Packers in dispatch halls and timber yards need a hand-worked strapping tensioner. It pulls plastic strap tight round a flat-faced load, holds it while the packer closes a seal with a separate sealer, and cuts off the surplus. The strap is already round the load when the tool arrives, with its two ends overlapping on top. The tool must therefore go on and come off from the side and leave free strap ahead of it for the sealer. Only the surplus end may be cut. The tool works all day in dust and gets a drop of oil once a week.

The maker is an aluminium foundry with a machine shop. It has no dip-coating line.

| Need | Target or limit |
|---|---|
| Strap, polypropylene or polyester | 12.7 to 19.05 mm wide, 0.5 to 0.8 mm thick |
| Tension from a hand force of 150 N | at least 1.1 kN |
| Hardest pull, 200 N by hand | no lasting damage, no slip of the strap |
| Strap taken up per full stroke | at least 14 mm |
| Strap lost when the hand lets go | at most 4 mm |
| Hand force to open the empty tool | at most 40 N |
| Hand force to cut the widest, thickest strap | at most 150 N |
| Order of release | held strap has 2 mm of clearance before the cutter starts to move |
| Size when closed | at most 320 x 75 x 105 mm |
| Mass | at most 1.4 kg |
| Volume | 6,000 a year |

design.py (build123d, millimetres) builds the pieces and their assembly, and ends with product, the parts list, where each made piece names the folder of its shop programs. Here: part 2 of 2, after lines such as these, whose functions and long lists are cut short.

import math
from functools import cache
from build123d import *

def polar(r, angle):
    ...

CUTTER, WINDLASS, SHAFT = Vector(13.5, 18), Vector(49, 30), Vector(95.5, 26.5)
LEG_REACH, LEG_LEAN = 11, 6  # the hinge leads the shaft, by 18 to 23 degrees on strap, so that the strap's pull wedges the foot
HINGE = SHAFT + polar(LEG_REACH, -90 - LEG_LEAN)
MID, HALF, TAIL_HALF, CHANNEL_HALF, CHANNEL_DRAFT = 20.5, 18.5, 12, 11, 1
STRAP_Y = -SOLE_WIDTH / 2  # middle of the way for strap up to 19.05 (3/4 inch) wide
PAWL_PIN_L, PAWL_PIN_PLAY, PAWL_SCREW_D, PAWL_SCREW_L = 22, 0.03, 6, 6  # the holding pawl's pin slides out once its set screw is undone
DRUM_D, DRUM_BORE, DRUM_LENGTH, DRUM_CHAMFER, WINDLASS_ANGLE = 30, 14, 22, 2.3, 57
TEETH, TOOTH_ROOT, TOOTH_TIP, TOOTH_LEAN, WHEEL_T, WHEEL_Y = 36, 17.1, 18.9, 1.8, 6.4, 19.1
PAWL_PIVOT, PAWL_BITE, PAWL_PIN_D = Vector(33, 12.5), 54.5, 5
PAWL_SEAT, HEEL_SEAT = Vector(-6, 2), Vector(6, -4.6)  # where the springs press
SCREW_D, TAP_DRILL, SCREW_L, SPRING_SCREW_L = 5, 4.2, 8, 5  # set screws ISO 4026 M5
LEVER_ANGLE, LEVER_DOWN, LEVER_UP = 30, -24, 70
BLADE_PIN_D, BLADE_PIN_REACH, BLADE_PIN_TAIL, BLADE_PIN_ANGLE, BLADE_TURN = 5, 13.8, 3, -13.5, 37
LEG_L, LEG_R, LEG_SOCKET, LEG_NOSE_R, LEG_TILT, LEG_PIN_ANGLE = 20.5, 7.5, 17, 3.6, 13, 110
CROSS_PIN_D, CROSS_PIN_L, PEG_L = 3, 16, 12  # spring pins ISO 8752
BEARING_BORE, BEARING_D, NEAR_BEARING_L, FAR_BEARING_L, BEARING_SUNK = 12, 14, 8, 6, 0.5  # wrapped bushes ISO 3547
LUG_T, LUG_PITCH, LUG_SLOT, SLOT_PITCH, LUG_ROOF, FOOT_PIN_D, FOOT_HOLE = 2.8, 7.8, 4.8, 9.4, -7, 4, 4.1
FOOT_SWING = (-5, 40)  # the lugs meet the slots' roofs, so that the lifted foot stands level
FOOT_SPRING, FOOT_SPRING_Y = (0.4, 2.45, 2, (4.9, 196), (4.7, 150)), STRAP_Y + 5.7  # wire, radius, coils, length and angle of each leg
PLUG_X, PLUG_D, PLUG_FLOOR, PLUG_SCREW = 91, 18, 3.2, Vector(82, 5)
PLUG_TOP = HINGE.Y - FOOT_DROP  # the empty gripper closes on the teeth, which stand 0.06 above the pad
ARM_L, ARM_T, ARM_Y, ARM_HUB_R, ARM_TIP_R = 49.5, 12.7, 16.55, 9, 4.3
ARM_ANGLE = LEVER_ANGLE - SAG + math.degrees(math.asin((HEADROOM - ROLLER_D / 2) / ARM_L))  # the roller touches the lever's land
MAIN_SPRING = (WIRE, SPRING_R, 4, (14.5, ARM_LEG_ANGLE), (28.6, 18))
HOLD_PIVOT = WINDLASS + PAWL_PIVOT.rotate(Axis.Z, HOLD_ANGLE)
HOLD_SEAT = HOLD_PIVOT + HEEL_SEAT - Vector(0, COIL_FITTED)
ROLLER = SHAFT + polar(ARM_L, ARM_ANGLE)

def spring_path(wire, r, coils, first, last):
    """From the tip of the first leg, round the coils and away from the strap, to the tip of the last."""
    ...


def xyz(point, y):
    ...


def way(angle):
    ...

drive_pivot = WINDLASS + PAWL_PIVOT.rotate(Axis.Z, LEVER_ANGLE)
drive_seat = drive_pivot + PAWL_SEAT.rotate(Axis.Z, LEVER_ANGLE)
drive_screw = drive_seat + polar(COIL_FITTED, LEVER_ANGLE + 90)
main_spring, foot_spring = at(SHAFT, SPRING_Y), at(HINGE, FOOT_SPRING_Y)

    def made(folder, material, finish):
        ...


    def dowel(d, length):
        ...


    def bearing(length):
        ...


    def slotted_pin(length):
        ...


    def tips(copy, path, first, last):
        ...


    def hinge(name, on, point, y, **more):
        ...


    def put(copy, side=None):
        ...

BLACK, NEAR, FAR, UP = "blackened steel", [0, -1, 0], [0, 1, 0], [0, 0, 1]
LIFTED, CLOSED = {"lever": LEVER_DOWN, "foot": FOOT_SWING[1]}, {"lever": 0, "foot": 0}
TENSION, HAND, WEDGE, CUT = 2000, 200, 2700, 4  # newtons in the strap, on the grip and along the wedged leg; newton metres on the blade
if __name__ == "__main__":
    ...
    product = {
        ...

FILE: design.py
        "pieces": {
            "Frame": made("frame", "aluminium A380", "aluminium"),
            "Lever": made("lever", "aluminium A380", "aluminium"),
            "Grip": made("grip", "PVC", "#0f7fd0 plastic"),  # plasticised, about 85 Shore A
            "Windlass": made("windlass", "alloy steel 42CrMo4", BLACK),
            "Near bush": made("near_bush", "phosphor bronze", "bronze"),
            "Far bush": made("far_bush", "phosphor bronze", "bronze"),
            # The sintered steel is a hardening grade, FL-4605
            "Ratchet wheel": made("wheel", "sintered steel", BLACK),
            "Pawl": made("pawl", "sintered steel", BLACK),
            "Nose hook": made("hook", "sintered steel", BLACK),
            "Cutter sleeve": made("sleeve", "alloy steel 42CrMo4", BLACK),
            "Blade": made("blade", "tool steel O1", BLACK),
            "Blade pin": made("blade_pin", "alloy steel 42CrMo4", BLACK),
            "Plug shim": made("shim", "spring steel", "steel"),
            "Gripper plug": made("plug", "alloy steel 42CrMo4", BLACK),
            "Gripper shaft": made("shaft", "alloy steel 42CrMo4", BLACK),
            "Gripper leg": made("leg", "alloy steel 42CrMo4", BLACK),
            "Gripper foot": made("foot", "alloy steel 42CrMo4", BLACK),
            "Release arm": made("arm", "mild steel S235", BLACK),
            "Roller": made("roller", "free-cutting steel 11SMnPb30", BLACK),
            "Roller pin": made("roller_pin", "stainless steel 303", "stainless steel"),
            "Spring bush": made("spring_bush", "free-cutting steel 11SMnPb30", BLACK),
            "Main spring": made("main_spring", "spring steel", "steel"),
            "Foot spring": made("foot_spring", "spring steel", "steel"),
            "Coil spring": made("coil_spring", "spring steel", "steel"),
            "Circlip": {"bought": "shaft circlip DIN 471 16 x 1, groove 15.2 x 1.1", "material": "spring steel", "finish": BLACK, "grams": 0.76},
            "Near bearing": bearing(NEAR_BEARING_L),
            "Far bearing": bearing(FAR_BEARING_L),
            "Spring pin": slotted_pin(CROSS_PIN_L),
            "Spring peg": slotted_pin(PEG_L),
            "Lever pawl pin": dowel(PAWL_PIN_D, 16),
            "Frame pawl pin": dowel(PAWL_PIN_D, PAWL_PIN_L),
            "Foot pin": dowel(FOOT_PIN_D, 20),
            "Set screw": {"bought": f"ISO4026 M{SCREW_D}x{SCREW_L}", "finish": BLACK},
            "Pawl screw": {"bought": f"ISO4026 M{PAWL_SCREW_D}x{PAWL_SCREW_L}", "finish": BLACK},
            "Spring screw": {"bought": f"ISO4026 M{SCREW_D}x{SPRING_SCREW_L}", "finish": BLACK},
        },
        "bodies": {
            "frame": ["Frame-1"],
            "lever": ["Lever-1", "Grip-1", "Nose hook-1", "Lever pawl pin-1", "Spring screw-1"],
            "windlass": ["Windlass-1", "Ratchet wheel-1", "Circlip-1"],
            "drive pawl": ["Pawl-1"],
            "holding pawl": ["Pawl-2"],
            "blade": ["Blade-1", "Blade pin-1", "Set screw-3"],
            # The spring bush is a loose spacer
            "gripper": ["Gripper shaft-1", "Gripper leg-1", "Foot pin-1", "Release arm-1", "Roller pin-1", "Spring pin-1", "Spring pin-2", "Spring peg-1", "Spring bush-1"],
            "foot": ["Gripper foot-1"],
            "roller": ["Roller-1"],
        },
        "joins": [
            ["Grip-1", "Lever-1", "overmould"],
            *[[copy, "Frame-1", "press"] for copy in ("Near bush-1", "Far bush-1", "Near bearing-1", "Far bearing-1")],
            ["Lever pawl pin-1", "Lever-1", "press"],
            ["Foot pin-1", "Gripper leg-1", "press"],
            *[["Spring pin-1", copy, "press"] for copy in ("Gripper leg-1", "Gripper shaft-1")],
            *[["Spring pin-2", copy, "press"] for copy in ("Release arm-1", "Gripper shaft-1")],
            ["Spring peg-1", "Release arm-1", "press"],
            ["Roller pin-1", "Release arm-1", "press"],
            ["Circlip-1", "Windlass-1", "snap"],
            ["Spring screw-1", "Lever-1", "glue"], ["Set screw-3", "Blade-1", "glue"],  # threadlocker
            *[[copy, "Frame-1", "glue"] for copy in ("Set screw-1", "Set screw-2", "Pawl screw-1")],
        ],
        "joints": [
            hinge("lever", "frame", WINDLASS, MID, range=[LEVER_DOWN, LEVER_UP], holds_by="hand"),
            hinge("windlass", "frame", WINDLASS, MID),
            hinge("drive pawl", "lever", drive_pivot, WHEEL_Y, range=[-8, 1]),
            hinge("holding pawl", "frame", HOLD_PIVOT, WHEEL_Y, range=[-6, 3]),
            hinge("gripper", "frame", SHAFT, ARM_Y, range=[-48, 0]),  # strap holds it 12 to 17 degrees open
            hinge("foot", "gripper", HINGE, STRAP_Y, range=list(FOOT_SWING)),
            hinge("roller", "gripper", ROLLER, ARM_Y),
            hinge("blade", "frame", CUTTER, MID, range=[0, BLADE_TURN]),
        ],
        "stops": [
            *[{"joint": "lever", "at": end, "between": ["Lever-1", "Frame-1"]} for end in (LEVER_DOWN, LEVER_UP)],
            {"joint": "gripper", "at": 0, "between": ["Release arm-1", "Frame-1"]},
        ],
        "followers": [
            {"joint": "drive pawl", "between": ["Pawl-1", "Ratchet wheel-1"], "toward": 1},
            {"joint": "holding pawl", "between": ["Pawl-2", "Ratchet wheel-1"], "toward": 1},
            {"joint": "gripper", "between": ["Roller-1", "Lever-1"], "toward": 1},
            {"joint": "foot", "between": ["Gripper foot-1", "Gripper plug-1"], "pushed": True},
            {"joint": "blade", "between": ["Blade pin-1", "Nose hook-1"], "pushed": True},
        ],
        "springs": [
            {"copy": "Coil spring-1", "from": ["drive pawl", xyz(drive_seat, WHEEL_Y)], "to": ["lever", xyz(drive_screw, WHEEL_Y)]},
            {"copy": "Coil spring-2", "from": ["frame", xyz(HOLD_SEAT, WHEEL_Y)], "to": ["holding pawl", xyz(HOLD_PIVOT + HEEL_SEAT, WHEEL_Y)]},
            tips("Foot spring-1", foot_spring * spring_path(*FOOT_SPRING), "foot", "gripper"),
            tips("Main spring-1", main_spring * spring_path(*MAIN_SPRING), "gripper", "frame"),
        ],
        "order": [
            put("Frame-1"),
            put("Near bush-1", NEAR), put("Far bush-1", FAR),
            put("Near bearing-1", NEAR), put("Far bearing-1", FAR),
            put("Plug shim-1", UP), put("Gripper plug-1", UP), put("Set screw-2", NEAR),
            put("Coil spring-2", UP), put("Pawl-2", UP), put("Frame pawl pin-1", FAR), put("Pawl screw-1", FAR),
            put("Cutter sleeve-1", NEAR), put("Set screw-1", [0, 0, -1]), put("Blade-1", FAR),
            {"put": ["Blade pin-1"], "path": [xyz(polar(14, BLADE_PIN_ANGLE), 0), [0, 0, 60]]}, put("Set screw-3", FAR),
            {"group": "arm", "steps": [put("Release arm-1"), put("Roller-1", way(ARM_ANGLE)), put("Roller pin-1", NEAR), put("Spring peg-1", FAR)]},
            {"group": "gripper", "steps": [
                put("Gripper leg-1"), put("Gripper shaft-1", FAR), put("Spring pin-1", way(LEG_PIN_ANGLE)),
                put("Foot spring-1", [0, 0, -1]), put("Gripper foot-1", [0, 0, -1]), put("Foot pin-1", NEAR)]},
            {"group": "spring", "steps": [put("Main spring-1"), put("Spring bush-1", NEAR)]},
            put("@spring", UP), put("@arm", UP), put("@gripper", NEAR), put("Spring pin-2", way(ARM_ANGLE + 90)),
            {"group": "lever", "steps": [
                put("Lever-1"), put("Grip-1", way(LEVER_ANGLE)),  # the grip is moulded in place, not slid on
                put("Pawl-1", way(LEVER_ANGLE - 90)), put("Lever pawl pin-1", NEAR),
                put("Coil spring-1", way(LEVER_ANGLE + 90)), put("Spring screw-1", way(LEVER_ANGLE + 90)),
                put("Ratchet wheel-1", way(LEVER_ANGLE + 210)), put("Nose hook-1", FAR)]},
            {"put": ["@lever"], "path": [xyz(polar(2.3, 115), 0), [0, 0, 70]]},
            put("Windlass-1", NEAR), put("Circlip-1", FAR),
        ],
        "show": [
            {"move": LIFTED, "seconds": 0.7}, {"move": CLOSED, "seconds": 0.6},
            {"move": {"lever": 60, "windlass": 60}, "seconds": 0.9}, {"move": {"lever": 0}, "seconds": 0.7},
            {"move": {"lever": 60, "windlass": 120}, "seconds": 0.9}, {"move": {"lever": 0}, "seconds": 0.7},
            {"move": LIFTED, "seconds": 0.9}, {"move": CLOSED, "seconds": 0.6},
        ],
        "spec": {
            "size": [279, 64, None],
            "grams": 1400,
            "loads": [
                {"joint": "lever", "newtons": HAND},
                {"joint": "windlass", "newton_metres": TENSION * DRUM_D / 2000},
                {"on": "Windlass-1", "newtons": TENSION, "way": [-1, 0, 0], "at": xyz(WINDLASS, STRAP_Y)},
                {"on": "Gripper plug-1", "newtons": math.hypot(WEDGE, TENSION / 2), "way": [TENSION / 2 / WEDGE, 0, -1], "at": [PLUG_X, STRAP_Y, PLUG_TOP]},
                {"on": "Gripper foot-1", "newtons": WEDGE, "way": way(90 - LEG_LEAN), "at": xyz(HINGE, STRAP_Y)},
                {"joint": "blade", "newton_metres": CUT},
            ],
        },
    }
